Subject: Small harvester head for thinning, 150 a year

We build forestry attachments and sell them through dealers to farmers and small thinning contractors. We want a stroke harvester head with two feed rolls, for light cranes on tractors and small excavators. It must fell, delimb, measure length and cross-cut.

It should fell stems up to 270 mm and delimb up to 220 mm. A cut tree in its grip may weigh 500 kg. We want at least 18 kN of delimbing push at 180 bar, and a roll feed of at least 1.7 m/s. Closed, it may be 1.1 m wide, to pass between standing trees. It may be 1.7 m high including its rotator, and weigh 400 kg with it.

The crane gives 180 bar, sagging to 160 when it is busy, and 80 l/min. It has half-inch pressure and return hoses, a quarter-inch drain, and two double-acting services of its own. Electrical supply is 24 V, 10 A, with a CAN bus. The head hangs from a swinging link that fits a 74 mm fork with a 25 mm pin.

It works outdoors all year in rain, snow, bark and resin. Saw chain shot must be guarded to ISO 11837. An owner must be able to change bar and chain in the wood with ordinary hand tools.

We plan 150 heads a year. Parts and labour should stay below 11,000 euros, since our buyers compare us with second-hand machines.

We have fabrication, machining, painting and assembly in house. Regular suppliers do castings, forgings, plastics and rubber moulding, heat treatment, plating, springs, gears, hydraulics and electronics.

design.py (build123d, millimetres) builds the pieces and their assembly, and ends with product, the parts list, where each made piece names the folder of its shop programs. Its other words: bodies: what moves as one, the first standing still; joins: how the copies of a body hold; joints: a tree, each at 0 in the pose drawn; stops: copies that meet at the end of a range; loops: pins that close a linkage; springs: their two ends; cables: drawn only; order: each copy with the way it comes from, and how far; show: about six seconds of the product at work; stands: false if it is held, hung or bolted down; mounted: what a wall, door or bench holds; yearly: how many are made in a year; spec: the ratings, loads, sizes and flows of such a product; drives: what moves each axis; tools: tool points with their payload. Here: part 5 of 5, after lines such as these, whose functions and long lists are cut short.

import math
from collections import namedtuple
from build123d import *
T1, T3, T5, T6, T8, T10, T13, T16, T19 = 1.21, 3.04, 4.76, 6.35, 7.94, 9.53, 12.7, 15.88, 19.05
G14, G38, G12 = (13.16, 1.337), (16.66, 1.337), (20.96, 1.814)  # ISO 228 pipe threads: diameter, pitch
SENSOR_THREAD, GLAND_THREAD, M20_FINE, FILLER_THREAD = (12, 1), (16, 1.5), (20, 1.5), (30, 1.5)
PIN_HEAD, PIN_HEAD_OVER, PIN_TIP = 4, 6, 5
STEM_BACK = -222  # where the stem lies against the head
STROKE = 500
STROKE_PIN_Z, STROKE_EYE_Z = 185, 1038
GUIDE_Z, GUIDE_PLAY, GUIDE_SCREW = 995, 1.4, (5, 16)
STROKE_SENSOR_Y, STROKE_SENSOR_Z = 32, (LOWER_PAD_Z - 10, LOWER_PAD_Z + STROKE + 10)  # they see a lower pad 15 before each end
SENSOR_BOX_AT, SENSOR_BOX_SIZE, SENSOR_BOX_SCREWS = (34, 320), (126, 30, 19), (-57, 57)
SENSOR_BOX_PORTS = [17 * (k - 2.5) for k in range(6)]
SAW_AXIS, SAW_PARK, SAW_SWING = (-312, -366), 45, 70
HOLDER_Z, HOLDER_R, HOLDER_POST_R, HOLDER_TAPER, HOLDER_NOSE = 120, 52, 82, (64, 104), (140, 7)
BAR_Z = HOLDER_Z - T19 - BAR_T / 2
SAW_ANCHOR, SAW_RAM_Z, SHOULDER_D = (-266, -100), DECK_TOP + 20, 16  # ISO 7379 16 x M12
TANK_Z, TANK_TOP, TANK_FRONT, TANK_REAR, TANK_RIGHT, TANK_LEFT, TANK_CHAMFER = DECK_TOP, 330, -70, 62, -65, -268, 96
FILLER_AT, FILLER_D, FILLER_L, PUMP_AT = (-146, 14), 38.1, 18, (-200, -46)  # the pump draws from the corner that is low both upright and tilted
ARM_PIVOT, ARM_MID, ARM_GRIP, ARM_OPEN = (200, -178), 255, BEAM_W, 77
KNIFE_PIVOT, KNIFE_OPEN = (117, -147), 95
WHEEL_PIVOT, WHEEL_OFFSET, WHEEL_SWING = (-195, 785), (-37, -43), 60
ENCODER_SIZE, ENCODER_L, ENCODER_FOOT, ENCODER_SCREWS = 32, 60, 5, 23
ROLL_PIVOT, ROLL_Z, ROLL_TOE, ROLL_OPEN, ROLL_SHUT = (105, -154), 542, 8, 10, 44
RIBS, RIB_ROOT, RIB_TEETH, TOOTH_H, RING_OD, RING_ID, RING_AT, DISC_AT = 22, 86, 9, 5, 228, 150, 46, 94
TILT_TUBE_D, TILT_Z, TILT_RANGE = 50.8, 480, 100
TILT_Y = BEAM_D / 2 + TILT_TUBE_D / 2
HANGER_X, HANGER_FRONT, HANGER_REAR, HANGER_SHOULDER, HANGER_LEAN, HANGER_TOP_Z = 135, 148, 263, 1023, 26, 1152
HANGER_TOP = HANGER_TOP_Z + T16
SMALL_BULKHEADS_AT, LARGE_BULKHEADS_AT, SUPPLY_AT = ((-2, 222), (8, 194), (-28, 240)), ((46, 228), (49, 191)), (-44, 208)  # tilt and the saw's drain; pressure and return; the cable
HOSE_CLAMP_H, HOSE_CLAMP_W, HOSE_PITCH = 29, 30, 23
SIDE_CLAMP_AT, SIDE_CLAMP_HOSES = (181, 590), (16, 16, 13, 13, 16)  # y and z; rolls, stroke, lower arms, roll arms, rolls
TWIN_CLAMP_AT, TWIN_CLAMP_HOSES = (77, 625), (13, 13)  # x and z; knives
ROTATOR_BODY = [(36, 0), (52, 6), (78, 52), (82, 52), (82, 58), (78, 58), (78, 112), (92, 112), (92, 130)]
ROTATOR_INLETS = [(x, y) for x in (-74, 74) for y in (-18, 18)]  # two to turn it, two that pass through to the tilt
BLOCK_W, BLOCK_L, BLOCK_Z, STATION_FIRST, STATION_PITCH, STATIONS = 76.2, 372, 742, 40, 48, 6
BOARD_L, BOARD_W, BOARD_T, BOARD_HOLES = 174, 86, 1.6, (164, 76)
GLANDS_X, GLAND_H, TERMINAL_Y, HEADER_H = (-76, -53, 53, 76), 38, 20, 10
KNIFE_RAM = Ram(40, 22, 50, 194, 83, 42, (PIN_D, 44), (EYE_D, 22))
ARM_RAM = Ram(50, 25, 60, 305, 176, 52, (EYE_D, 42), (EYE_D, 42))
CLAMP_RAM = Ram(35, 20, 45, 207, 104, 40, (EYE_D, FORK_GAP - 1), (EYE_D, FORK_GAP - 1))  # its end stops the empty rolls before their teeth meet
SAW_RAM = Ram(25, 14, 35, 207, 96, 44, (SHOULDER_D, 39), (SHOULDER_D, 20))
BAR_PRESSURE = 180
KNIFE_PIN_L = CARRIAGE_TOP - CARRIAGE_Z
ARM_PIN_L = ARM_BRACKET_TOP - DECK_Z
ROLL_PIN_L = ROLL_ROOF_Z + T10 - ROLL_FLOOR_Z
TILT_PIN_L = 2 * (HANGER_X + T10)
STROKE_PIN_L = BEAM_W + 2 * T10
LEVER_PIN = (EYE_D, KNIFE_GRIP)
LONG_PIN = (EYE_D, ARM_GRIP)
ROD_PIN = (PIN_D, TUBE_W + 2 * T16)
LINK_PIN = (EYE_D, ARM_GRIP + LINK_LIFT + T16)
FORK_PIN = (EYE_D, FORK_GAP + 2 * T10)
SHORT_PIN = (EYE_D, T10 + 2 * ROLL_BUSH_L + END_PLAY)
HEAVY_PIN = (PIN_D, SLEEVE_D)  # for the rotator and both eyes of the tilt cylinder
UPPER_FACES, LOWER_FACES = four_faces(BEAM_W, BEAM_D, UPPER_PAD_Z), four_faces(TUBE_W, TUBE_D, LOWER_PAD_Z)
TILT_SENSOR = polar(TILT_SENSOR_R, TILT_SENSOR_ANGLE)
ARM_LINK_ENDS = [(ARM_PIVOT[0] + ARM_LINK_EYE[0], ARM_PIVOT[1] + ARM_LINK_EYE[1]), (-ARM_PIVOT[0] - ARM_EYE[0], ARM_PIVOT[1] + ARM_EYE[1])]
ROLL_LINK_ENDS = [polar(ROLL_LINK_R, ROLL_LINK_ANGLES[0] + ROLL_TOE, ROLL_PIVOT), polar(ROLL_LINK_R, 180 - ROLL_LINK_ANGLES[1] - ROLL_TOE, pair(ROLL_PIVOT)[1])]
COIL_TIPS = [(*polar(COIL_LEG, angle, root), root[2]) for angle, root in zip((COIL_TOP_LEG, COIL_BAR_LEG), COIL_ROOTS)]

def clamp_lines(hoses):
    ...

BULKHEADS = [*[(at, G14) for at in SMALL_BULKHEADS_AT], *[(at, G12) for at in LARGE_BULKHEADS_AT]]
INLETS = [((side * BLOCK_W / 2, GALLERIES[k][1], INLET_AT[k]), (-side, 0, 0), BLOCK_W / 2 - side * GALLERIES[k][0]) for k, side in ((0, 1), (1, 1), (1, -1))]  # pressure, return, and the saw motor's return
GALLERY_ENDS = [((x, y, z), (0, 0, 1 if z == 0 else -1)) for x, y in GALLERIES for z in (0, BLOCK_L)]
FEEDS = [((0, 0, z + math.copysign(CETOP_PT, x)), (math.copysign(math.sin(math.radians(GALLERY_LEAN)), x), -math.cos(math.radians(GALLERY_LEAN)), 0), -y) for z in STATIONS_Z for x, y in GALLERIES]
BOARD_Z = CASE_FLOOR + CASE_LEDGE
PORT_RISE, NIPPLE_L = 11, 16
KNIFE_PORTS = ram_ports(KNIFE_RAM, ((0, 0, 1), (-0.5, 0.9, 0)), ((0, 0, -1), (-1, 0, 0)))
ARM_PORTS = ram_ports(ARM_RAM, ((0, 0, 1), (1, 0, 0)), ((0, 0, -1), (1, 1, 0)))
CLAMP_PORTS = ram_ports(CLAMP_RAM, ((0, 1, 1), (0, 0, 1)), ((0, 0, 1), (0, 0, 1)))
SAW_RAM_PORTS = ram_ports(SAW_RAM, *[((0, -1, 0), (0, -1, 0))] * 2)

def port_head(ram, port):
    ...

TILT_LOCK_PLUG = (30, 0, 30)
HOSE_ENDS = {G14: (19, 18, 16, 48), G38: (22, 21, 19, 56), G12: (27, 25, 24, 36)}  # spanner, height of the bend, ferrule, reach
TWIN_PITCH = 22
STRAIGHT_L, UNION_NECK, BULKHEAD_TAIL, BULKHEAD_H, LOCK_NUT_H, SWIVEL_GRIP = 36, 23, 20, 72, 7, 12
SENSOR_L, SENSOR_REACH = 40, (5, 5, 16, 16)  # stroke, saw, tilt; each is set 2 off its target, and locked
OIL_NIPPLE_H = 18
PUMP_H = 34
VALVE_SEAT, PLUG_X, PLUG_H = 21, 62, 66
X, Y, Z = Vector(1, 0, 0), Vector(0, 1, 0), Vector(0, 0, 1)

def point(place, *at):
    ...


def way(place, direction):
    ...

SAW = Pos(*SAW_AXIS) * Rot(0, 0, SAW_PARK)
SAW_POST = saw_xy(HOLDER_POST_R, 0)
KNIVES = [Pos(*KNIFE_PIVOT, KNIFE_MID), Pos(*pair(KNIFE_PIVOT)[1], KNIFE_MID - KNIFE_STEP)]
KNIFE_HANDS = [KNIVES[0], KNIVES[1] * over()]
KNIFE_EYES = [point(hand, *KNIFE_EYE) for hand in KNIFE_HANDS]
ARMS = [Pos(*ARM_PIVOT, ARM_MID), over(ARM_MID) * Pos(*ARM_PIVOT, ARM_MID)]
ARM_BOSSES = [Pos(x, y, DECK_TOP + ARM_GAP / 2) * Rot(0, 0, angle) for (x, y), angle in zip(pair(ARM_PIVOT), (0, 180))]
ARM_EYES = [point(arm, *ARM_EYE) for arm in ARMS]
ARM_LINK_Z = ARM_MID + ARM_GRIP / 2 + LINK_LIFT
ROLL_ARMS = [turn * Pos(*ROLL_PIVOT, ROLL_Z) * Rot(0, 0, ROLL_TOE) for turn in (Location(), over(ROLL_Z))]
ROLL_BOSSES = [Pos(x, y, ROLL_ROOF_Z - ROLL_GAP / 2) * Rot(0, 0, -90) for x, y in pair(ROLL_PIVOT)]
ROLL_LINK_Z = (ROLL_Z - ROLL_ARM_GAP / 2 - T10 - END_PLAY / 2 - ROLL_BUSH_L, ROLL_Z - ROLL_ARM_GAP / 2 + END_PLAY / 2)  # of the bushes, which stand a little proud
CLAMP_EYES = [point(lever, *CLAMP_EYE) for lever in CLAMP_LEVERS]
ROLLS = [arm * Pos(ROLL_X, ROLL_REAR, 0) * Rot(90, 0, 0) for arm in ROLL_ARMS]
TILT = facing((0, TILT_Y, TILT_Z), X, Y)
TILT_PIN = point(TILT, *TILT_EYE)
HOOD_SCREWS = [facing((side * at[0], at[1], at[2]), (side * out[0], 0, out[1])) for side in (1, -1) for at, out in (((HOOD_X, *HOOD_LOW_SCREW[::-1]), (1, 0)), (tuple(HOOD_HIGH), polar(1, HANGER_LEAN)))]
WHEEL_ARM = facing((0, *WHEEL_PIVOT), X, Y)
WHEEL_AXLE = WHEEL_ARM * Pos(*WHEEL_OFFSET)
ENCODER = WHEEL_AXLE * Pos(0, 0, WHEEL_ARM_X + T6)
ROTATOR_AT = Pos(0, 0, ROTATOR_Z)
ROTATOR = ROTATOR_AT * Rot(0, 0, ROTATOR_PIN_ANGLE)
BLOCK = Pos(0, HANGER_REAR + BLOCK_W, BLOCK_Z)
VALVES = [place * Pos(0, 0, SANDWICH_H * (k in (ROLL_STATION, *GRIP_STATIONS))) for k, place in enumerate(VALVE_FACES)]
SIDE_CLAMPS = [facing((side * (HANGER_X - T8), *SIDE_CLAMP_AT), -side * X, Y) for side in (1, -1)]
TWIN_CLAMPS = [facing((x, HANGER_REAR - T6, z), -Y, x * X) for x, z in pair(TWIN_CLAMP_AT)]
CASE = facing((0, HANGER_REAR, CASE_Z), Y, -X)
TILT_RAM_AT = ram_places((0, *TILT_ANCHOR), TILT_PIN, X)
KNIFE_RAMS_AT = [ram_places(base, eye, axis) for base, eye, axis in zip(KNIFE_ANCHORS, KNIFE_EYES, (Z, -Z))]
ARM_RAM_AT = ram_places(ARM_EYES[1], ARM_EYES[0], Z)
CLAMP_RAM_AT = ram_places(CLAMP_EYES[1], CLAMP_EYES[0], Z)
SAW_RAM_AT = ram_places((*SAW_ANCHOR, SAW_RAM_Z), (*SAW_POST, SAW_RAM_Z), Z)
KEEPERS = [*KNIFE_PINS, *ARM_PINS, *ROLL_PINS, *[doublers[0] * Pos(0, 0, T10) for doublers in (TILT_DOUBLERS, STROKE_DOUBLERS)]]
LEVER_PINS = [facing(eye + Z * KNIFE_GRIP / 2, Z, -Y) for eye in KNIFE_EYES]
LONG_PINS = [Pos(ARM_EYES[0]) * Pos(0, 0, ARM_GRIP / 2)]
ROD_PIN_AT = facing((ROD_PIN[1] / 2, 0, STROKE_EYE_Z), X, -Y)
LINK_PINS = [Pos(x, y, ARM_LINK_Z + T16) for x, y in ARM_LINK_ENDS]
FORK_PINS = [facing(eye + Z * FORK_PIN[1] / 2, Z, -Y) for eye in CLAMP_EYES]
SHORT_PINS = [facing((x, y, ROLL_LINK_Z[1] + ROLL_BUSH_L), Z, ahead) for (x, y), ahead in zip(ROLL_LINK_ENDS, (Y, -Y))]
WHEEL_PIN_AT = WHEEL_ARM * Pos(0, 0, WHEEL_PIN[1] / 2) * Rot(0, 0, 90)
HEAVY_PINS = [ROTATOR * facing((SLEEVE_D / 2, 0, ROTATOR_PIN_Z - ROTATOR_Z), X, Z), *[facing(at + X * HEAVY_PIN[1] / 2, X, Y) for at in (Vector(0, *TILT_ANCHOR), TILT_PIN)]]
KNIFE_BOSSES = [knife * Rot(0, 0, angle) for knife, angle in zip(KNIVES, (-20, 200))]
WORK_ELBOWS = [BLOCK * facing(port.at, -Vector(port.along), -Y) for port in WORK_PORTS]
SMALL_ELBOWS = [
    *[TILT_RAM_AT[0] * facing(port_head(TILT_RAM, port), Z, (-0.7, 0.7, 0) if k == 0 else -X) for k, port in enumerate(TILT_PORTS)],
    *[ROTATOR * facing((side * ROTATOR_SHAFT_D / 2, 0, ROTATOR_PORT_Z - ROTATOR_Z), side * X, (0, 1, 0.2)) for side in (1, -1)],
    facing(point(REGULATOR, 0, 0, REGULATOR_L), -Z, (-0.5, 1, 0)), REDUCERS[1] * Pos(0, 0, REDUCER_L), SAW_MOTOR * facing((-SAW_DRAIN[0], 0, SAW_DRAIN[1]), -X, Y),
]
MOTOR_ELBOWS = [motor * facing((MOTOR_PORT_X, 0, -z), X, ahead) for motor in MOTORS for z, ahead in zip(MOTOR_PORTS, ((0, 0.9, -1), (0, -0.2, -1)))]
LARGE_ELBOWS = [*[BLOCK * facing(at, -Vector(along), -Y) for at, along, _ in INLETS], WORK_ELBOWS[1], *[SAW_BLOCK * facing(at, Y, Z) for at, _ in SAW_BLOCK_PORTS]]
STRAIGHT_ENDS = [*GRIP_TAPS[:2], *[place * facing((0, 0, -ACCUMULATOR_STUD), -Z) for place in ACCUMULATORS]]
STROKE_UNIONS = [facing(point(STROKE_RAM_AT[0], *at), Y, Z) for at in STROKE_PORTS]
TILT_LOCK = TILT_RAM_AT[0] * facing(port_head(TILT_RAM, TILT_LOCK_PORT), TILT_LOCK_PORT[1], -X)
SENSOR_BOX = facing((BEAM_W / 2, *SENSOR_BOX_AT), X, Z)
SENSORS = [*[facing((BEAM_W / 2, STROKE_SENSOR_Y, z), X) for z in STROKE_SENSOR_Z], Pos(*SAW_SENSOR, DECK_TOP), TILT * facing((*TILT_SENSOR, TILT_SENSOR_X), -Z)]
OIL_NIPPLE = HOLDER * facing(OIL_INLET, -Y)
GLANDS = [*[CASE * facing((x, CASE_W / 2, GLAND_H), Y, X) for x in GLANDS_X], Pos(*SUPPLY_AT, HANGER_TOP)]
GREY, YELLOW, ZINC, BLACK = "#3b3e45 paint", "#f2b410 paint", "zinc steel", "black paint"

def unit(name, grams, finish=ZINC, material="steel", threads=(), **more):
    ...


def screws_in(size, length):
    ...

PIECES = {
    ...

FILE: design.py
    "Oil pump": unit("solenoid chain oil metering pump 24 V 20 W, M30 x 1.5", 450, "black plastic", threads=screws_in(FILLER_THREAD, 14)),
}


def named(text):
    """'Deck, Keeper 3, Bush 1-2' stands for Deck-1, Keeper-3, Bush-1 and Bush-2."""
    copies = []
    for item in text.split(", "):
        name, _, span = item.rpartition(" ") if item[-1].isdigit() else (item, "", "1")
        first, _, last = span.partition("-")
        copies += [f"{name}-{k}" for k in range(int(first), int(last or first) + 1)]
    return copies


def run(name, hand, count):
    """The copies of a piece on the right (0) or left (1) side, which has count of them."""
    return f"{name} {hand * count + 1}-{(hand + 1) * count}"


HANDS = ("right", "left")
SLIDE_WELDMENT = "Slide tube, Cheek 1-2, Carriage cap, Carriage wing 1-2, Carriage top, Carriage plate 1-2, Spine 1-2, Carriage back, Fixed knife, Knife backing 1-2, Wheel lug 1-2"
SLIDE_FITTINGS = "Lower pad 1-4, Pad shim 5-8, Slide screw 1-8, Rod pin, Heavy clip 4"
BODIES = {
    "crane": "Rotator",
    "hanger": "Rotator shaft, Heavy pin 1-2, Heavy clip 1-2, Hanger top, Sleeve, Gusset, Right hanger side, Left hanger side, Hanger back, Hanger brace, Anchor lug 1-2, Tilt doubler 1-2, Buffer, Right hood side, Left hood side, Hood back, "
              "Hood screw 1-4, Valve block, Block screw 1-4, Valve 1-6, Valve screw 1-8, Stack screw 1-16, Grip valve 1-3, Cross relief, Small plug, Accumulator plate, Accumulator screw 1-2, Accumulator 1-2, "
              "Accumulator nut 1-2, Straight end 1-4, Port plug 1-4, Reducing valve 2, Small elbow 3-4, Small elbow 6, Elbow 1-6, Tee 1-4, Large elbow 1-4, Small bulkhead 1-3, Small lock nut 1-3, Small swivel 1-3, "
              "Large bulkhead 1-2, Large lock nut 1-2, Large swivel 1-2, Hose clamp 1-2, Twin clamp 1-2, Clamp screw 1-6, Controller case, Board, "
              "Board screw 1-4, Lid gasket, Lid spacer 1-4, Controller lid, Lid screw 1-4, Case screw 1-2, Gland 1-5, Tilt pin, Keeper 7, Keeper screw 7, Lock washer 7",
    "tilt barrel": "Tilt barrel, Tilt lock, Small elbow 1-2",
    "tilt rod": "Tilt rod",
    "frame": "Sole, Saw wall, Shoe wall, Deck, Beam, Mouth doubler 1-2, Stroke doubler 1-2, Arm bracket, Arm web 1-2, Post, Post screw 1-2, Bracket screw 1-2, Roll floor, Roll roof, Hose guide 1-2, Stem rail 1-2, Arm stop 1-2, "
             "Stop screw 1-4, Tilt tube, Tilt lever 1-2, Tilt rib, Sensor tab, Tilt sensor, Upper pad 1-4, Pad shim 1-4, Pad screw 1-8, Stroke sensor 1-2, Saw sensor, Stroke barrel, Stroke union 1-2, Stroke pin, "
             "Guide collar, Guide screw 1-2, Saw hub, Saw motor, Saw motor screw 1-4, Saw block, Saw block screw 1-3, Saw circlip, Limiter dog, Dog screw, Anchor screw, Anchor nut, Saw guard, "
             "Guard back, Guard screw 1-4, Tank floor, Tank back, Tank front, Tank lid, Tank neck 1-2, Filler cap, Oil pump, Tank screw 1-2, Bush 13-14, Grease nipple 7-15, Arm pin 1-2, Roll pin 1-2, "
             "Keeper 3-6, Keeper 8, Keeper screw 3-6, Keeper screw 8, Heavy pin 3, Heavy clip 3, Lock washer 3-6, Lock washer 8-12, Lock washer 16-17, Port seal 1-2, Flow regulator, Reducing valve 1, "
             "Small elbow 5, Small elbow 7, Large elbow 5-6, Sensor box, Box screw 1-2",
    "slide": f"{SLIDE_WELDMENT}, {SLIDE_FITTINGS}, Stroke rod, Spacer 1-4, Wheel spring, Wheel pin, Wheel clip 1-2, Knife pin 1-2, Keeper 1-2, Keeper screw 1-2, Lock washer 1-2",
    "wheel arm": "Wheel arm 1-2, Bearing cup 1-2, Outer race 1-2, Cross bar, Bar screw 1-2, Encoder, Encoder screw 1-2",
    "measuring wheel": "Measuring wheel, Inner race 1-2, Magnet carrier, Magnet",
    "right arm": "Arm boss 1, Arm plate 1, Arm ear 1, Jaw 1, Jaw comb 1-2, Arm back 1, Ear ring 5-6, Bush 5-6, Grease nipple 3, Long pin, Link pin 1, Clip 3-4",
    "left arm": "Arm boss 2, Arm plate 2, Arm ear 2, Jaw 2, Jaw comb 3-4, Arm back 2, Ear ring 7-8, Bush 7-8, Grease nipple 4, Link pin 2, Clip 5",
    "arm link": "Arm link, Arm link bush 1-2", "arm barrel": "Arm barrel", "arm rod": "Arm rod",
    "roll link": "Roll link 1-2, Roll link bush 1-4", "clamp barrel": "Clamp barrel", "clamp rod": "Clamp rod",
    "saw": "Bar holder, Saw bush, Grease nipple 16, Bar seat, Tension dog, Tension screw, Saw bar, Saw chain, Bar clamp, Bar bolt 1-2, Swing screw, Oil nipple",
    "sprocket": "Saw motor shaft, Sprocket, Chain catcher, Catcher screw, Lock washer 15",
    "saw barrel": "Saw barrel", "saw rod": "Saw rod",
}
for k, hand in enumerate(HANDS):
    n, Hand = k + 1, hand.title()
    BODIES |= {
        f"{hand} knife": f"Knife boss {n}, Knife plate {n}, Knife ear {n}, {Hand} blade, {Hand} knife back, {run('Ear ring', k, 2)}, {run('Bush', k, 2)}, Grease nipple {n}, Lever pin {n}, Clip {n}",
        f"{hand} knife barrel": f"Knife barrel {n}",
        f"{hand} knife rod": f"Knife rod {n}",
        f"{hand} roll arm": f"Roll boss {n}, {run('Roll arm plate', k, 2)}, {run('Clamp ear', k, 2)}, Motor plate {n}, {run('Plate screw', k, 4)}, {run('Plate dowel', k, 4)}, Port guard {n}, Roll motor {n}, "
                            f"{run('Motor screw', k, 4)}, {run('Elbow', k + 3, 2)}, {run('Bush', k + 4, 2)}, Grease nipple {n + 4}, Fork pin {n}, Clip {n + 5}, Short pin {n}, Clip {n + 7}",
        f"{hand} roll": f"Roll motor shaft {n}, Roll hub {n}, Roll disc {n}, Roll ring {n}, {run('Roll rib', k, RIBS)}, Roll end {n}, Shaft washer {n}, Shaft screw {n}, Lock washer {n + 12}, Roll cap {n}, {run('Cap screw', k, 3)}",
    }

WELDS = {
    "Hanger top": "Sleeve, Gusset, Right hanger side, Left hanger side, Hanger back, Anchor lug 1-2", "Gusset": "Sleeve", "Hanger back": "Right hanger side, Left hanger side, Anchor lug 1-2",
    "Hanger brace": "Right hanger side, Left hanger side, Anchor lug 1-2", "Right hanger side": "Tilt doubler 1", "Left hanger side": "Tilt doubler 2", "Hood back": "Right hood side, Left hood side",
    "Sole": "Saw wall, Shoe wall", "Deck": "Saw wall, Shoe wall, Beam", "Saw wall": "Shoe wall", "Arm bracket": "Arm web 1-2",
    "Beam": "Mouth doubler 1-2, Stroke doubler 1-2, Arm bracket, Arm web 1-2, Roll floor, Roll roof, Tilt tube, Tilt lever 1-2, Tilt rib", "Tilt tube": "Tilt lever 1-2, Sensor tab", "Tilt rib": "Tilt lever 1-2",
    "Roll floor": "Stem rail 1-2, Arm web 1-2", "Roll roof": "Stem rail 1-2, Hose guide 1-2", "Saw guard": "Guard back", "Tank floor": "Tank back, Tank front", "Tank back": "Tank front", "Tank lid": "Tank back, Tank front, Tank neck 1-2",
    "Slide tube": "Cheek 1-2, Carriage cap", "Carriage cap": "Cheek 1-2", "Carriage top": "Cheek 1-2, Carriage wing 1-2, Spine 1, Carriage back, Fixed knife, Knife backing 1-2", "Cheek 1": "Carriage wing 1", "Cheek 2": "Carriage wing 2",
    "Carriage plate 1": "Spine 1-2, Carriage back", "Carriage plate 2": "Spine 2, Carriage back, Wheel lug 1-2", "Fixed knife": "Knife backing 1-2", "Wheel arm 1": "Bearing cup 1", "Wheel arm 2": "Bearing cup 2",
}
PRESSED = {"Tilt tube": "Bush 13-14", "Bar holder": "Saw bush", "Measuring wheel": "Inner race 1-2", "Arm link": "Arm link bush 1-2"}
GLUED = {"Magnet carrier": "Measuring wheel, Magnet"}
for k, hand in enumerate(HANDS):
    n, Hand = k + 1, hand.title()
    WELDS |= {
        f"Knife plate {n}": f"Knife boss {n}, {Hand} blade, {Hand} knife back, Ear ring {(1, 4)[k]}", f"Knife ear {n}": f"Knife boss {n}, {Hand} blade, {Hand} knife back, Ear ring {(2, 3)[k]}",
        f"Arm plate {n}": f"Arm boss {n}, Jaw {n}, Arm back {n}, Ear ring {2 * n + 3}", f"Arm ear {n}": f"Arm boss {n}, Arm back {n}, Ear ring {2 * n + 4}", f"Jaw {n}": run("Jaw comb", k, 2),
        f"Roll boss {n}": f"{run('Roll arm plate', k, 2)}, {run('Clamp ear', k, 2)}", f"Motor plate {n}": f"Port guard {n}",
        f"Roll hub {n}": f"Roll disc {n}", **{f"Roll {part} {n}": run("Roll rib", k, RIBS) for part in ("disc", "ring", "end")},
    }
    PRESSED |= {f"{boss} boss {n}": run("Bush", k + 2 * place, 2) for place, boss in enumerate(("Knife", "Arm", "Roll"))}
    PRESSED |= {f"Roll link {n}": run("Roll link bush", k, 2), f"Motor plate {n}": run("Plate dowel", k, 4)}
JOINS = [[named(one)[0], other, kind] for kind, table in (("weld", WELDS), ("press", PRESSED), ("glue", GLUED)) for one, others in table.items() for other in named(others)]


def joint(name, on, at, axis, span=None, kind="hinge", moves=None, **more):
    return {"name": name, "type": kind, "on": on, "moves": moves or name, "at": list(Vector(at)), "axis": list(Vector(axis).normalized()), **({"range": list(span)} if span else {}), **more}


def ram_joints(name, on, places):
    base, eye = (place.position for place in places)
    return [joint(f"{name} barrel", on, base, way(places[0], Z)), joint(f"{name} rod", f"{name} barrel", base, eye - base, kind="slide")]


def loop(one, other, at, axis=Z):
    return {"between": [one, other], "at": list(Vector(at)), "axis": list(axis)}


ROLL_LINK_MID = ROLL_LINK_Z[1]
JOINTS = [
    joint("rotator", "crane", ROTATOR.position, Z, (-135, 135), moves="hanger"),
    joint("tilt", "hanger", TILT.position, X, (0, TILT_RANGE), moves="frame"),
    *ram_joints("tilt", "hanger", TILT_RAM_AT),
    joint("stroke", "frame", (0, 0, STROKE_EYE_Z), Z, (0, STROKE), "slide", "slide", after={"tilt": 90}),
    *[joint(f"{hand} knife", "slide", knife.position, axis, (0, KNIFE_OPEN)) for hand, knife, axis in zip(HANDS, KNIVES, (Z, -Z))],
    *[each for hand, places in zip(HANDS, KNIFE_RAMS_AT) for each in ram_joints(f"{hand} knife", "slide", places)],
    joint("wheel arm", "slide", WHEEL_ARM.position, X, (0, WHEEL_SWING)),
    joint("measuring wheel", "wheel arm", WHEEL_AXLE.position, X),
    joint("lower arms", "frame", ARMS[0].position, Z, (0, ARM_OPEN), moves="right arm"),
    joint("left arm", "frame", ARMS[1].position, -Z),
    joint("arm link", "right arm", (*ARM_LINK_ENDS[0], ARM_LINK_Z), Z),
    *ram_joints("arm", "left arm", ARM_RAM_AT),
    joint("roll arms", "frame", ROLL_ARMS[0].position, Z, (-ROLL_SHUT, ROLL_OPEN), moves="right roll arm"),
    joint("left roll arm", "frame", ROLL_ARMS[1].position, -Z),
    joint("roll link", "right roll arm", (*ROLL_LINK_ENDS[0], ROLL_LINK_MID), Z),
    *ram_joints("clamp", "left roll arm", CLAMP_RAM_AT),
    *[joint(f"{hand} roll", f"{hand} roll arm", roll.position, way(roll, Z) * turn) for hand, roll, turn in zip(HANDS, ROLLS, (1, -1))],
    joint("saw swing", "frame", (*SAW_AXIS, HOLDER_Z), -Z, (0, SAW_SWING), moves="saw"),
    *ram_joints("saw", "frame", SAW_RAM_AT),
    joint("sprocket", "frame", (*SAW_AXIS, BAR_Z), -Z),
]
LOOPS = [
    loop("tilt rod", "frame", TILT_PIN, X),
    *[loop(f"{hand} knife rod", f"{hand} knife", eye) for hand, eye in zip(HANDS, KNIFE_EYES)],
    loop("arm link", "left arm", (*ARM_LINK_ENDS[1], ARM_LINK_Z)), loop("arm rod", "right arm", ARM_EYES[0]),
    loop("roll link", "left roll arm", (*ROLL_LINK_ENDS[1], ROLL_LINK_MID)), loop("clamp rod", "right roll arm", CLAMP_EYES[0]),
    loop("saw rod", "saw", (*SAW_POST, SAW_RAM_Z)),
]


def drive(name, by, rated, peak, speed):
    return {"joint": name, "by": named(by), "rated": rated, "peak": peak, "speed": speed}


# Rated at 160 bar, peak at 190, less a tenth for friction. A cylinder counts with its shortest lever; the tilt with the one that it has upright, where the tree pulls hardest.
# Orifices in the valves of the knives, arms and roll arms set their speeds
DRIVES = [
    drive("rotator", "Rotator, Rotator shaft", 600, 700, 120),
    drive("tilt", "Tilt barrel, Tilt rod", 3180, 3780, 60),
    drive("stroke", "Stroke barrel, Stroke rod", 15000, 22500, 750),
    *[drive(f"{hand} knife", f"Knife barrel {k + 1}, Knife rod {k + 1}", 590, 700, 95) for k, hand in enumerate(HANDS)],  # one valve works both knives
    drive("lower arms", "Arm barrel, Arm rod", 2900, 3430, 77),  # both arms together
    drive("roll arms", "Clamp barrel, Clamp rod", 1060, 1260, 60),  # both arms together
    *[drive(f"{hand} roll", f"Roll motor {k + 1}, Roll motor shaft {k + 1}", 540, 640, 960) for k, hand in enumerate(HANDS)],  # one valve works both rolls
    drive("saw swing", "Saw barrel, Saw rod", 105, 130, 45),  # 50 bar for the feed, against 10 in the return line, and 70 to come home; the flow regulator sets both speeds
    drive("sprocket", "Saw motor, Saw motor shaft", 23, 27, 45000),  # 28 m/s of chain on 80 l/min
]


# ---------------------------------------------------------------- hoses and cables; each runs from its valve or from the controller to its load
def spot(body, at, direction):
    return [body, list(Vector(at)), list(Vector(direction).normalized())]


def back(end):
    return spot(end[0], end[1], -Vector(end[2]))


def line(d, *spots, finish="black rubber"):
    return {"d": d, "finish": finish, "through": list(spots)}


def tip(body, place, size, tier=0):
    _, high, _, reach = HOSE_ENDS[size]
    return spot(body, point(place, reach, 0, high + tier * TWIN_PITCH), way(place, X))


def into_ram(body, places, ram, port):
    return spot(body, point(places[0], *(port_head(ram, port) + Vector(port[2]).normalized() * NIPPLE_L)), -way(places[0], port[2]))


def from_valve(station, side, lane, tier=0, drop=110):
    """Out of the valve block, through the window and down the inside of the hanger."""
    start = tip("hanger", WORK_ELBOWS[2 * station + (side < 0)], G38, tier)
    return [start, spot("hanger", (side * lane[0], lane[1], start[1][2] - drop), -Z)]


def clamped(place, hoses, k):
    middle = point(place, clamp_lines(hoses)[k], 0, HOSE_CLAMP_H / 2)
    return [spot("hanger", middle + Z * end * HOSE_CLAMP_W / 2, -Z) for end in (1, -1)]


SIDE_LANES = [(HANGER_X - T8 - HOSE_CLAMP_H / 2, SIDE_CLAMP_AT[0] + y) for y in clamp_lines(SIDE_CLAMP_HOSES)]


def side_clamp(side, k):
    return clamped(SIDE_CLAMPS[side < 0], SIDE_CLAMP_HOSES, k)


def down_side(station, side, k, tier=0, drop=110):
    return [*from_valve(station, side, SIDE_LANES[k], tier, drop), *side_clamp(side, k)]


def round_tilt(x, y, lean=0):
    """Down behind the tilt tube, forward under it and up again: tilting only slackens this loop."""
    return [spot("hanger", (x, y, 470), -Z), spot("frame", (x, TILT_Y, 400), -Y), spot("frame", (x * (1 + lean / 3), 20, 466), (math.copysign(lean, x), 0, 1))]


def knife_hose(side, tier):
    """From its clamp it hangs in two loops beside the beam, which pay out for the stroke and the tilt, and rises through the hose guide."""
    to = side if tier else -side
    k, to_rod = int(to > 0), side > 0
    end = into_ram(f"{HANDS[k]} knife barrel", KNIFE_RAMS_AT[k], KNIFE_RAM, KNIFE_PORTS[to_rod])
    clamp = clamped(TWIN_CLAMPS[to < 0], TWIN_CLAMP_HOSES, tier)
    near, x, port_z = clamp[0][1][0] - to * 5, to * (104 + 14 * tier), end[1][2]
    across = [] if tier else [spot("hanger", (0, 112 + 8 * side, 820), (to, 0, -0.8)), spot("hanger", (to * 80, 168, 750), (0, 1, -1))]
    sag = [spot("hanger", (near, 192, 545), -Y), spot("hanger", (near, 142, 595), Z), spot("hanger", ((near + x) / 2, 92, 645), (to * 0.3, -1, 0))]
    return line(13, *from_valve(5, side, (94, 140) if tier else (82, 132), tier, 116), *across, *clamp, *sag, spot("frame", (x, 44, 590), -Z),
                spot("frame", (x, 48, 420), -Z), spot("frame", (x, -2, 370), -Y), spot("frame", (x, -52, 420), Z), spot("frame", (x, -46, 690), Z),
                spot("slide", (x, -30, port_z - 56), Z), *[spot("slide", (to * 112, -86, port_z), (-to * 0.1, -1, 0))] * to_rod, end)


def roll_hose(side, tier):
    """The left motor's ports are crossed, so that the rolls turn against each other and both feed one way."""
    to = side if tier else -side
    k, port = int(to < 0), int(side * to < 0)
    arm, start = f"{HANDS[k]} roll arm", from_valve(1, side, (98, 200), tier, 70)
    across = [start[0], spot("hanger", (side * 56, 176, 780), (-side * 0.2, -1, -0.8)), spot("hanger", (0, 116 + 9 * side, 712), (to, -0.1, -0.4)), *side_clamp(to, 0)]
    return line(16, *([*start, *side_clamp(side, 4)] if tier else across), *round_tilt(to * (74 + 17 * tier), 160 + 20 * tier, 0.4),
                spot(arm, point(ROLL_ARMS[k], 135, 190, (34, -14)[port]), way(ROLL_ARMS[k], X)), back(tip(arm, MOTOR_ELBOWS[2 * k + port], G38)))


SAW_SWEEP = [("hanger", (-150, 85, 672), (-1, -0.6, 0.1)), ("hanger", (-375, -70, 712), (-1, -0.8, 0)), ("hanger", (-440, -140, 625), (0, -0.1, -1)), ("frame", (-400, -165, 450), (0.6, -0.5, -1))]


def saw_bundle(*offset):
    return [spot(body, Vector(at) + Vector(offset), direction) for body, at, direction in SAW_SWEEP]


def end_of(body, place, length):
    return spot(body, point(place, 0, 0, length), way(place, Z))


def coil_plug(side, station, step, outward):
    return spot("hanger", point(VALVES[station], side * (PLUG_X + 14), -step, PLUG_H - 12), side * outward * X)


TANK_ROOF = TANK_TOP - T3 + FILLER_L
SENSOR_ENDS = [back(end_of("frame", place, SENSOR_L - reach)) for place, reach in zip(SENSORS, SENSOR_REACH)]
BOX_PLUGS = [spot("frame", point(SENSOR_BOX, x, 0, SENSOR_BOX_SIZE[2] + 8), X) for x in SENSOR_BOX_PORTS]
# A sheath ends just inside its gland, and its cores bend down into their plug; they are drawn as one with the cable
TERMINALS = [[spot("hanger", point(CASE, x, TERMINAL_Y, BOARD_Z + BOARD_T + HEADER_H), Y), *[spot("hanger", point(gland, 0, 0, along), Z) for along in (-10, 25)]] for x, gland in zip(GLANDS_X, GLANDS)]
TAILS = [spot("hanger", (*at, HANGER_TOP_Z - BULKHEAD_TAIL), -Z) for at, _ in BULKHEADS]
SWIVELS = [spot("hanger", (*at, HANGER_TOP + BULKHEAD_H), Z) for at, _ in BULKHEADS]
HOSES = [
    *[knife_hose(side, tier) for side in (1, -1) for tier in (0, 1)],
    *[roll_hose(side, tier) for side in (1, -1) for tier in (0, 1)],
    # The stroke: compact hoses of 3/8 inch, which bend to a radius of 50
    *[line(16, *down_side(4, side, 1), spot("frame", (side * 72, 200, 300), (-side * 0.4, 0, -1)), back(end_of("frame", union, UNION_NECK + STRAIGHT_L))) for side, union in zip((1, -1), STROKE_UNIONS)],
    line(13, *down_side(3, 1, 2), spot("frame", (122, 130, 370), (0, -0.7, -1)), spot("frame", (100, -10, 296), -Y), spot("frame", (20, -86, 296), (-1, -0.25, 0)), into_ram("arm barrel", ARM_RAM_AT, ARM_RAM, ARM_PORTS[0])),
    line(13, *down_side(3, -1, 2), spot("frame", (-100, 150, 370), (0.4, -0.3, -1)), spot("frame", (40, 96, 262), (1, -0.2, -0.4)), spot("frame", (100, -10, 204), -Y), into_ram("arm barrel", ARM_RAM_AT, ARM_RAM, ARM_PORTS[1])),
    *[line(13, *down_side(2, side, 3), *round_tilt(side * 59, 176), spot("frame", (side * 66, 18, 588), Z), spot("frame", (side * 66, -30, 636), -Y), into_ram("clamp barrel", CLAMP_RAM_AT, CLAMP_RAM, port))
      for side, port in zip((-1, 1), CLAMP_PORTS)],
    *[line(9, end_of("hanger", tapping, STRAIGHT_L), spot("hanger", (-118, y, tapping.position.Z - 40), -Z), spot("hanger", (-122, end.position.Y, end.position.Z + 32), -Z), back(end_of("hanger", end, STRAIGHT_L)))
      for tapping, end, y in zip(STRAIGHT_ENDS[:2], STRAIGHT_ENDS[2:], (360, 372))],  # accumulators
    # The saw: pressure and return of 1/2 inch, the line that brings the bar home, and the motor's drain
    line(20, tip("hanger", LARGE_ELBOWS[3], G12), spot("hanger", (-80, 170, 735), (-0.2, -1, -0.7)), *saw_bundle(0, 10, 0), back(tip("frame", LARGE_ELBOWS[4], G12))),
    line(20, tip("hanger", LARGE_ELBOWS[2], G12), spot("hanger", (-54, 182, 990), -Z), spot("hanger", (-54, 160, 790), (-0.1, -0.3, -1)), *saw_bundle(0, -10, 0), back(tip("frame", LARGE_ELBOWS[5], G12))),
    line(11, tip("hanger", SMALL_ELBOWS[5], G14), spot("hanger", (88, 190, 752), (-0.2, -1, -0.6)), spot("hanger", (30, 92, 676), (-1, -0.2, -0.2)), *saw_bundle(8, 0, -12), spot("frame", (-350, -184, 300), -Z),
         spot("frame", (-346, -222, 200), (0, -1, -0.8)), into_ram("saw barrel", SAW_RAM_AT, SAW_RAM, SAW_RAM_PORTS[1])),
    line(11, TAILS[2], spot("hanger", (-43, 244, 1020), -Z), spot("hanger", (-42, 236, 850), (0, -0.2, -1)), spot("hanger", (-84, 150, 752), (-0.5, -1, -0.8)), *saw_bundle(-8, 0, 12),
         spot("frame", (-378, -204, 350), (0, -0.5, -1)), back(tip("frame", SMALL_ELBOWS[6], G14))),
    line(48, *saw_bundle(0, 0, 0)),  # spiral guard round the saw's hoses
    line(11, tip("frame", SMALL_ELBOWS[4], G14), spot("frame", (-368, -186, 186), (0.1, 1, -0.1)), into_ram("saw barrel", SAW_RAM_AT, SAW_RAM, SAW_RAM_PORTS[0])),
    # The crane's own valves work the rotator and, by the grapple lines that pass through it, the tilt cylinder; its relief valve limits the pressure.
    *[line(13, spot("crane", point(ROTATOR_AT, x, y, ROTATOR_BODY[-1][1] + NIPPLE_L), Z), spot("crane", (0.6 * x + 0.4 * y, 62 + y, 1640), (0, -1, 0.8))) for x, y in ROTATOR_INLETS],
    line(13, tip("hanger", SMALL_ELBOWS[2], G14), spot("hanger", (72, 90, 1300), (-0.3, 1, 0.1)), back(SWIVELS[1])),
    line(13, tip("hanger", SMALL_ELBOWS[3], G14), spot("hanger", (8, 150, 1296), (-0.1, 1, 0)), back(SWIVELS[0])),
    line(11, TAILS[0], spot("hanger", (48, 228, 1030), (0.3, 0, -1)), back(tip("tilt barrel", SMALL_ELBOWS[0], G14))),
    line(11, TAILS[1], spot("hanger", (10, 222, 990), -Z), spot("hanger", (48, 212, 880), (0.1, -0.2, -1)), back(tip("tilt barrel", SMALL_ELBOWS[1], G14))),
    *[line(15, tail, back(tip("hanger", elbow, G12)), finish=ZINC) for tail, elbow in zip(TAILS[3:], LARGE_ELBOWS)],
    *[line(d, swivel, spot("hanger", Vector(swivel[1]) + (-6, 0, 180), (-0.05, -0.1, 1)), spot("crane", (x, 60, 1640), (0, -1, 0.8))) for swivel, d, x in zip(SWIVELS[2:], (11, 22, 22), (-27, 14, -10))],
    line(6, spot("frame", (*PUMP_AT, TANK_ROOF + PUMP_H), Z), spot("frame", (-250, -76, 402), (-1, -0.7, -0.1)), spot("frame", (-308, -150, 300), (0, -0.5, -1)), spot("frame", (-278, -256, 204), (0.3, -1, 0)),
         spot("saw", point(SAW, 58, -34, 206), way(SAW, -Y)), spot("saw", point(SAW, 60, -66, 160), -Z), spot("saw", point(SAW, 80, -68, HOLDER_Z + T19 / 2), way(SAW, X)), back(end_of("saw", OIL_NIPPLE, OIL_NIPPLE_H)), finish="clear"),  # chain oil
]

# Supply: 24 V from the carrier, 10 A at most, with CAN in the same four-core cable of 1.5 mm2, to J1 and the board's fuse; the stop button in the cab cuts it, and every valve springs shut.
# The board makes 5 V, 0.3 A for its processor and CAN chip; a TVS array beside J1 guards the bus.
# Coils, 24 V 1.25 A each, six at a time at most: one MOSFET and one diode each; right coils by J2, eight cores of 1 mm2, and left coils by J3, ten cores, which drop one coil's core at each plug.
# Tilt lock, 0.8 A: one MOSFET and one diode, by the last cores of J3. The lower stroke sensor opens it directly: while the slide is out, the head can't be tilted up.
# Oil pump (0.8 A, one MOSFET), four sensors and the encoder's two channels (divider inputs): J4, behind a resettable 2 A fuse; ten cores to the sensor box on the beam, and a lead from there to each.
# The controller runs the slide out only while the tilt sensor is on.
WIRES = [
    line(8, *TERMINALS[3], spot("hanger", (-92, 250, 774), (-0.3, -1, 0.2)), spot("hanger", (-68, 204, 850), Z), spot("hanger", (-44, 222, 1040), (0.05, 0, 1)), spot("hanger", (*SUPPLY_AT, HANGER_TOP_Z), Z), spot("hanger", (*SUPPLY_AT, HANGER_TOP + 25), Z),
         spot("hanger", (-10, 200, 1420), (0.1, -0.1, 1)), spot("crane", (2, 78, 1640), (0, -1, 0.8))),
    *[line(8, *TERMINALS[k], spot("hanger", (side * 78, 312, 764), (side * 1, 0.5, 0)), spot("hanger", (side * 112, 360, 764), (0, 1, 0.2)), coil_plug(side, 0, -5, -1)) for k, side in ((1, 1), (2, -1))],
    *[line(6, coil_plug(side, station, 5, 1), coil_plug(side, station + 1, -5, -1)) for station in range(STATIONS - 1) for side in (1, -1)],
    line(5, coil_plug(-1, STATIONS - 1, 5, 1), spot("hanger", (-96, 412, 1056), (0, -1, 0.5)), spot("hanger", (-66, 280, 1086), -Y), spot("hanger", (-62, 150, 1070), (0, -1, -0.3)),
         spot("tilt barrel", point(TILT_LOCK, *TILT_LOCK_PLUG), -way(TILT_LOCK, X))),
    line(8, *TERMINALS[0], spot("hanger", (84, 268, 768), -Y), spot("hanger", (84, 212, 690), -Z), spot("hanger", (44, 160, 540), (-0.1, -0.3, -1)), spot("frame", (46, 100, 416), (0.1, -1, -0.1)),
         spot("frame", point(SENSOR_BOX, SENSOR_BOX_SIZE[0] / 2, 0, 9), -Z), finish="#2257a8 plastic"),
    line(5, BOX_PLUGS[0], spot("frame", (108, STROKE_SENSOR_Y, 250), -Z), SENSOR_ENDS[0]),
    line(5, BOX_PLUGS[1], spot("frame", (102, 62, 296), Y), spot("frame", (-20, 80, 300), -X), spot("frame", (-200, 66, 300), (-1, -0.6, -0.2)), spot("frame", (-296, -60, 236), (0, -1, -0.2)), spot("frame", (-262, -226, 212), (1, -0.8, 0)), SENSOR_ENDS[2]),
    line(5, BOX_PLUGS[2], spot("frame", (102, 62, 313), Y), spot("frame", (-40, 76, 322), -X), spot("frame", (-80, 50, 346), (-0.6, -1, 0.2)), spot("frame", (PUMP_AT[0] + 19, PUMP_AT[1], TANK_ROOF + 20), -X)),
    line(5, BOX_PLUGS[3], spot("frame", (94, 12, 350), (-0.2, -0.6, 1)), spot("frame", (60, -4, 470), Z), spot("frame", (60, -4, 600), Z), spot("frame", (102, 28, 710), Z), SENSOR_ENDS[1]),
    line(5, BOX_PLUGS[4], spot("frame", (94, 56, 362), (0, 0.7, 1)), spot("frame", (64, 86, 430), (-0.3, 1, 0.3)), SENSOR_ENDS[3]),
    line(7, BOX_PLUGS[5], spot("frame", (96, 14, 390), (0, -0.5, 1)), spot("frame", (88, 2, 460), Z), spot("frame", (86, 10, 640), Z), spot("frame", (86, -12, 662), -Y), spot("frame", (86, -34, 640), -Z), spot("frame", (88, -30, 440), -Z),
         spot("frame", (110, -28, 418), X), spot("frame", (132, -30, 440), Z), spot("frame", (132, -50, 700), Z), spot("slide", (140, -90, 770), (0.3, -1, 0)), spot("slide", (168, -196, 748), (0, -1, -0.1)),
         spot("wheel arm", point(ENCODER, 0, 0, ENCODER_L + 8), -X), finish="#2257a8 plastic"),
]


def put(text, direction=None, travel=0, **more):
    copies = [text] if text[0] == "@" else named(text)
    return {"put": copies, **({"from": list(Vector(direction).normalized()), "travel": travel} if direction else {}), **more}


def bring(text, *moves, **more):
    """The moves run from the piece's place outward."""
    return put(text, path=[list(Vector(move)) for move in moves], **more)


def group(name, *steps):
    return {"group": name, "steps": list(steps)}


def bushed(boss, first):
    return [put(f"Bush {first}", Z, 40), put(f"Bush {first + 1}", -Z, 40), put(f"Grease nipple {(first + 1) // 2}", way(boss, X), 20)]


def locked(washer, screw, direction, travel=20):
    return [put(f"Lock washer {washer}", direction, travel), put(screw, direction, travel)]


def kept(n):
    place = KEEPERS[n - 1]
    return [put(f"Keeper {n}", way(place, X), 15), *locked(n, f"Keeper screw {n}", way(place, Z))]


def pinned(pin, clip, place, size, *onward):
    lift = way(place, Z) * (size[1] + PIN_TIP + 1)
    return [bring(pin, lift, *onward), bring(clip, -way(place, Z) * PIN_TIP, -way(place, X) * 60)]


def knife_steps(k):
    n, Hand, outward = k + 1, HANDS[k].title(), way(KNIFE_HANDS[k], X)
    low, high = (2 * n - 1, 2 * n) if k == 0 else (2 * n, 2 * n - 1)
    return [
        group(f"{HANDS[k]} knife", put(f"Knife plate {n}"), put(f"Knife boss {n}, {Hand} knife back, Ear ring {low}", Z, 100), put(f"{Hand} blade", Z, 100), put(f"Knife ear {n}", Z, 100), put(f"Ear ring {high}", outward, 60),
              *bushed(KNIFE_BOSSES[k], 2 * n - 1)),
        put(f"Knife barrel {n}, Knife rod {n}", -way(KNIFE_RAMS_AT[k][0], X), 340), put(run("Spacer", k, 2), -outward, 80), put(f"@{HANDS[k]} knife", outward - Y, 400),
        *pinned(f"Lever pin {n}", f"Clip {n}", LEVER_PINS[k], LEVER_PIN, outward * 100),
    ]


def arm_group(k):
    n, up = k + 1, way(ARMS[k], Z)
    return group(f"{HANDS[k]} arm", put(f"Arm plate {n}"), put(f"Arm boss {n}, Ear ring {2 * n + 3}", up, 150), put(f"Arm back {n}", up, 100), put(f"Jaw {n}", up, 100), put(run("Jaw comb", k, 2), up, 100),
                 put(f"Arm ear {n}", up, 100), put(f"Ear ring {2 * n + 4}", Y, 60), *bushed(ARM_BOSSES[k], 2 * n + 3))


def roll_groups(k):
    n, hand, up, front, outward = k + 1, HANDS[k], way(ROLL_ARMS[k], Z), way(ROLLS[k], Z), way(ROLL_ARMS[k], X)
    return [
        group(f"{hand} roll", put(f"Roll disc {n}"), put(f"Roll hub {n}", front, 70), put(run("Roll rib", k, RIBS), front, 160), put(f"Roll ring {n}", -front, 60), put(f"Roll end {n}", front, 20)),
        group(f"{hand} motor", put(f"Roll motor {n}, Roll motor shaft {n}"), put(run("Elbow", k + 3, 2), outward, 20)),
        group(f"{hand} drive", put(f"Motor plate {n}"), put(f"Port guard {n}", -front, 40), put(f"@{hand} motor", -front, 320), put(run("Motor screw", k, 4), front, 200), put(f"@{hand} roll", front, 200),
              put(f"Shaft washer {n}", front, 40), *locked(n + 12, f"Shaft screw {n}", front, 60), put(f"Roll cap {n}", front, 20), put(run("Cap screw", k, 3), front, 30)),
        group(f"{hand} roll arm", put(f"Roll boss {n}"), put(f"Clamp ear {2 * n - 1}", -up, 150), put(f"Clamp ear {2 * n}", up, 150), put(f"Roll arm plate {2 * n - 1}", -up, 50), put(f"Roll arm plate {2 * n}", up, 50),
              *bushed(ROLL_BOSSES[k], 2 * n + 7), put(f"@{hand} drive", outward, 250),
              *[put(run(name, 2 * k + edge, 2), side * up, 40) for name in ("Plate screw", "Plate dowel") for edge, side in enumerate((1, -1))]),
    ]


SLIDE_OUT = {copy: [0, 0, 320] for copy in named(f"{SLIDE_WELDMENT}, {SLIDE_FITTINGS}, Stroke barrel, Stroke rod, Guide collar, Guide screw 1-2")}
MOUTH, REAR, END = way(SAW, -Y) * 400, way(SAW, Y), way(SAW, -X)
OUTWARD = [face.z_dir for face in UPPER_FACES]
ORDER = [
    group("frame", put("Sole"), put("Saw wall", Z, 20), put("Shoe wall", Z, 20), put("Deck", Z, 20), put("Beam", Z, 20),
          put("Stroke doubler 1", X, 20), put("Stroke doubler 2", -X, 20), put("Arm bracket", -Y, 150), put("Arm web 1-2", Z, 20), put("Roll floor", -Y, 150), put("Stem rail 1-2", -Y, 40), put("Roll roof", -Y, 150),
          put("Hose guide 1-2", Z, 20), put("Tilt rib", Y, 40), put("Tilt lever 1-2", Y, 40), put("Tilt tube", Z, 600), put("Sensor tab", (0, *TILT_SENSOR), 20),
          put("Mouth doubler 1", Y, 20), put("Mouth doubler 2", -Y, 20)),
    put("@frame"), put("Bush 13", X, 40), put("Bush 14", -X, 40), put("Grease nipple 7", Y, 20), *[put(f"Grease nipple {k + 8}, Grease nipple {k + 12}", out, 20) for k, out in enumerate(OUTWARD)],
    put("Tilt sensor", -X, 25),
    group("tank", put("Tank floor"), put("Tank back", Z, 20), put("Tank front", Z, 20), put("Tank lid", Z, 20), put("Tank neck 1-2", Z, 20), put("Filler cap, Oil pump", Z, 170)),
    put("@tank", Y, 200), *locked("16-17", "Tank screw 1-2", Z),
    arm_group(0), arm_group(1), group("arm link", put("Arm link"), put("Arm link bush 1-2", Z, 20)),
    group("lower arms", put("@right arm"), put("@left arm", Z, 200), put("Post", Y, 20), put("Arm barrel, Arm rod", Y, 100), put("@arm link", Z, 60), *pinned("Long pin", "Clip 3", LONG_PINS[0], LONG_PIN),
          *[step for k in (0, 1) for step in pinned(f"Link pin {k + 1}", f"Clip {k + 4}", LINK_PINS[k], LINK_PIN)]),
    put("@lower arms", -Y, 450), bring("Arm pin 1-2", Z * (ARM_PIN_L + 5), -Y * 150), *kept(3), *kept(4),
    put("Bracket screw 1-2", Z, 32), put("Post screw 1-2", -Z, 30),
    bring("Limiter dog", -Z * 5, MOUTH), put("Dog screw", Z, 30), put("Saw barrel, Saw rod", -X, 250), bring("Anchor screw", Z * 62, -X * 150), put("Anchor nut", -Z, 20), put("Saw hub", Z, 80),
    group("holder", put("Bar holder"), put("Saw bush", Z, 30), put("Oil nipple, Grease nipple 16", -REAR, 20)), bring("@holder", -Z * 40, MOUTH), bring("Saw circlip", -Z * 15, MOUTH), put("Swing screw", Z, 100),
    put("Saw motor, Saw motor shaft", Z, 120), put("Saw motor screw 1-4", Z, 140), put("Small elbow 7", -X, 20),
    group("saw block", put("Saw block"), put("Reducing valve 1", -Z, 20), put("Flow regulator", -Z, 20), put("Port seal 1-2, Small elbow 5", -Z, 20), put("Large elbow 5-6", Y, 20)), put("@saw block", Z, 40), put("Saw block screw 1-3", Z, 60),
    bring("Sprocket", -Z * 20, MOUTH), bring("Chain catcher", -Z * 5, MOUTH), *locked(15, "Catcher screw", -Z, 150),
    group("bar seat", put("Bar seat"), put("Tension dog", Z, 30), put("Tension screw", -END, 60)),
    bring("@bar seat", -Z * 2, MOUTH), bring("Saw bar", -Z * 20, way(SAW, -Y) * 70, -Y * 500), put("Saw chain", in_place="wound"), bring("Bar clamp", -Z * 2, MOUTH), put("Bar bolt 1-2", -Z, 150),
    *roll_groups(0), *roll_groups(1), *[group(f"{level} roll link", put(f"Roll link {k + 1}"), put(run("Roll link bush", k, 2), Z, 20)) for k, level in enumerate(("lower", "upper"))],
    put("@right roll arm", X, 300), put("Roll pin 1", Z, ROLL_PIN_L + 10), *kept(5), put("Clamp barrel, Clamp rod", -X, 400), put("@lower roll link", -X, 400), put("@upper roll link", -X, 400),
    put("@left roll arm", -X, 300), put("Roll pin 2", Z, ROLL_PIN_L + 10), *kept(6),
    *[step for k in (0, 1) for step in pinned(f"Fork pin {k + 1}", f"Clip {k + 6}", FORK_PINS[k], FORK_PIN, Y * 300)],
    *pinned("Short pin 1", "Clip 8", SHORT_PINS[0], SHORT_PIN, -Y * 300), *pinned("Short pin 2", "Clip 9", SHORT_PINS[1], SHORT_PIN, -X * ROLL_LINK_ENDS[1][0], -Y * 400),
    put("Arm stop 1-2", Y, 100), *locked("9-12", "Stop screw 1-4", Z, 30),
    group("stroke cylinder", put("Stroke barrel, Stroke rod"), put("Guide collar", Z, 80, turn={"at": [0, 0, GUIDE_Z], "axis": list(Z), "angle": 90}), put("Guide screw 1", Y, 20), put("Guide screw 2", -Y, 20)),
    group("slide", put("Carriage plate 2"), put("Wheel lug 1-2", -Z, 40), put("Spine 2", Z, 20), put("Carriage plate 1", Z, 20), put("Spine 1", Z, 20), put("Carriage back", Y, 20), put("Carriage top", Z, 20),
          put("Fixed knife", -Y, 60), put("Knife backing 1-2, Cheek 1-2", Z, 120), put("Carriage wing 1-2", Z, 80), put("Slide tube", Y, 150), put("Carriage cap", Z, 20),
          put("@stroke cylinder", -Z, 900), *pinned("Rod pin", "Heavy clip 4", ROD_PIN_AT, ROD_PIN, Y * 100),
          *[put(name, out, 20) for k, out in enumerate(OUTWARD) for name in (f"Pad shim {k + 5}", f"Lower pad {k + 1}", run("Slide screw", k, 2))]),
    put("@slide", Z, 900),
    *[step for k, out in enumerate(OUTWARD) for step in (*[bring(f"{name} {k + 1}", Z * 60, out * 300, aside=SLIDE_OUT) for name in ("Pad shim", "Upper pad")], put(run("Pad screw", k, 2), out, 20, aside=SLIDE_OUT))],
    put("Stroke pin", X, STROKE_PIN_L + 5), *kept(8), put("Stroke union 1-2", Y, 50), put("Stroke sensor 1-2, Sensor box", X, 40), put("Box screw 1-2", X, 40), put("Saw sensor", Z, 20),
    *knife_steps(0), *knife_steps(1), put("Knife pin 1-2", Z, KNIFE_PIN_L + 10), *kept(1), *kept(2),
    *[group(f"{hand} wheel arm", put(f"Wheel arm {k + 1}"), put(f"Bearing cup {k + 1}", -side, 30), put(f"Outer race {k + 1}, Inner race {k + 1}", -side, 30)) for k, (hand, side) in enumerate(zip(HANDS, (X, -X)))],
    group("wheel", put("Measuring wheel"), put("@right wheel arm", X, 50), put("Cross bar", -X, 130), put("@left wheel arm", -X, 50), put("Magnet carrier", X, 30), put("Magnet", X, 10),
          put("Bar screw 1, Encoder", X, 30), put("Bar screw 2", -X, 30), put("Encoder screw 1-2", X, 80)),
    put("Wheel spring", -Y, 150), put("@wheel", -Y, 150), put("Wheel pin", X, 150), put("Wheel clip 1-2", -way(WHEEL_PIN_AT, X), 40),
    group("accumulators", put("Accumulator plate"), put("Accumulator 1-2", X, 30), put("Accumulator nut 1-2", -X, 20), put("Straight end 3-4", -X, 20)),
    group("valves", put("Valve block"), *[put(f"Port plug {k + 1}", -Vector(inward), 20) for k, (_, inward) in enumerate(GALLERY_ENDS)], put("Reducing valve 2", X, 20),
          put("Small elbow 6, Elbow 1, Elbow 3, Elbow 5, Tee 1, Tee 3, Large elbow 1-2", X, 20), put("Elbow 2, Elbow 4, Elbow 6, Tee 2, Tee 4, Large elbow 3-4", -X, 20),
          put("@accumulators", -X, 120), put("Accumulator screw 1-2", -X, 30), put("Grip valve 1-3, Cross relief", Y, 20), put("Straight end 1-2, Small plug", -X, 20),
          put("Valve 1-6", Y, 20), put("Valve screw 1-8, Stack screw 1-16", Y, 110)),
    group("controller", put("Controller case"), put("Board", Y, 50), put("Board screw 1-4", Y, 50), put("Gland 1-4", Z, 20), put("Lid gasket", Y, 10), put("Lid spacer 1-4", Y, 10), put("Controller lid", Y, 10), put("Lid screw 1-4", Y, 20)),
    group("tilt cylinder", put("Tilt barrel, Tilt rod"), put("Small elbow 1-2", X, 20), put("Tilt lock", way(TILT_LOCK, Z), 30)),
    group("hanger", put("Hanger back"), put("Anchor lug 1-2", -Y, 30), put("Right hanger side", X, 30), put("Left hanger side", -X, 30), put("Hanger brace", -Y, 60), put("Tilt doubler 1", X, 20), put("Tilt doubler 2", -X, 20), put("Hanger top", Z, 20),
          put("Sleeve", Z, 20), put("Gusset", Z, 100), put("Buffer", -Z, 30), put("Gland 5", Z, 30),
          *[bring(f"{name} {n}", -Z * 90, X * (lane - at[0]), -Y * 400) for name, places, lane in (("Small bulkhead", SMALL_BULKHEADS_AT, 0), ("Large bulkhead", LARGE_BULKHEADS_AT, 56)) for n, at in enumerate(places, 1)],
          put("Small lock nut 1-3, Large lock nut 1-2", Z, 30),
          put("Small swivel 1-3, Large swivel 1-2", Z, 20), put("@controller", Y, 160), put("Case screw 1-2", -Y, 30), put("@valves", Y, 40), put("Block screw 1-4", -Y, 30),
          put("Twin clamp 1-2", -Y, 30), put("Clamp screw 5-6", -Y, 40), *[put(name, inward, 40) for k, inward in enumerate((-X, X)) for name in (f"Hose clamp {k + 1}", run("Clamp screw", k, 2))],
          put("@tilt cylinder", -Y, 250), *pinned("Heavy pin 2", "Heavy clip 2", HEAVY_PINS[1], HEAVY_PIN, -Y * 250)),
    put("@hanger", Y, 350), put("Tilt pin", X, TILT_PIN_L + 5), *kept(7), *pinned("Heavy pin 3", "Heavy clip 3", HEAVY_PINS[2], HEAVY_PIN),
    group("saw guard", put("Saw guard"), put("Guard back", REAR, 20)), put("@saw guard", REAR + END, 150), put("Guard screw 1-2", END, 20), put("Guard screw 3-4", REAR, 20),
    group("hood", put("Hood back"), put("Right hood side", X, 20), put("Left hood side", -X, 20)), put("@hood", Y, 250),
    *[put(f"Hood screw {k + 1}", way(place, Z), 20) for k, place in enumerate(HOOD_SCREWS)],
    put("Rotator, Rotator shaft", Z, 80), *pinned("Heavy pin 1", "Heavy clip 1", HEAVY_PINS[0], HEAVY_PIN), put("Small elbow 3", way(ROTATOR, X), 20), put("Small elbow 4", -way(ROTATOR, X), 20),
]
product = {
    "name": "Stroke harvester head with feed rolls",
    "yearly": 150,
    "pieces": PIECES,
    "bodies": {body: named(text) for body, text in BODIES.items()},
    "joins": JOINS,
    "joints": JOINTS,
    "loops": LOOPS,
    "stops": [{"joint": "wheel arm", "at": 0, "between": ["Wheel arm-1", "Carriage plate-2"]}],
    "springs": [{"copy": "Wheel spring-1", "from": ["slide", list(point(WHEEL_ARM, *COIL_TIPS[0]))], "to": ["wheel arm", list(point(WHEEL_ARM, *COIL_TIPS[1]))]}],
    "drives": DRIVES,
    "tools": [{"on": "Post-1", "at": [0, STEM_BACK - 125, ARM_MID], "payload_kg": 500}],
    "cables": [*HOSES, *WIRES],
    "order": ORDER,
    "show": [
        {"move": {"right knife": 80, "left knife": 80, "lower arms": 70, "roll arms": 8, "rotator": 25}, "seconds": 1},
        {"move": {"right knife": 25, "left knife": 25, "lower arms": 22, "roll arms": -12}, "seconds": 0.8},
        {"move": {"saw swing": SAW_SWING, "sprocket": 2160}, "seconds": 1},
        {"move": {"saw swing": 0, "tilt": 90, "rotator": 0}, "seconds": 1.3},
        {"move": {"stroke": STROKE, "measuring wheel": 720, "wheel arm": 20}, "seconds": 0.9},
        {"move": {"stroke": 0, "right roll": 720, "left roll": 720}, "seconds": 1},
        {"move": {"saw swing": SAW_SWING, "sprocket": 4320}, "seconds": 0.8},
    ],
    "spec": {
        "grams": 313000,
        "volts": 24,
        "flows": [{"of": "hydraulic oil", "bar": BAR_PRESSURE, "in": list(point(BLOCK, *INLETS[k][0]) - X * 14), "out": list(point(BLOCK, *FEEDS[k][0]) - Y * 3), "bore": 6} for k in (0, 1)],
    },
    "stands": False,
    "mounted": ["Rotator-1"],  # it hangs by its ears from the crane's swinging link
}
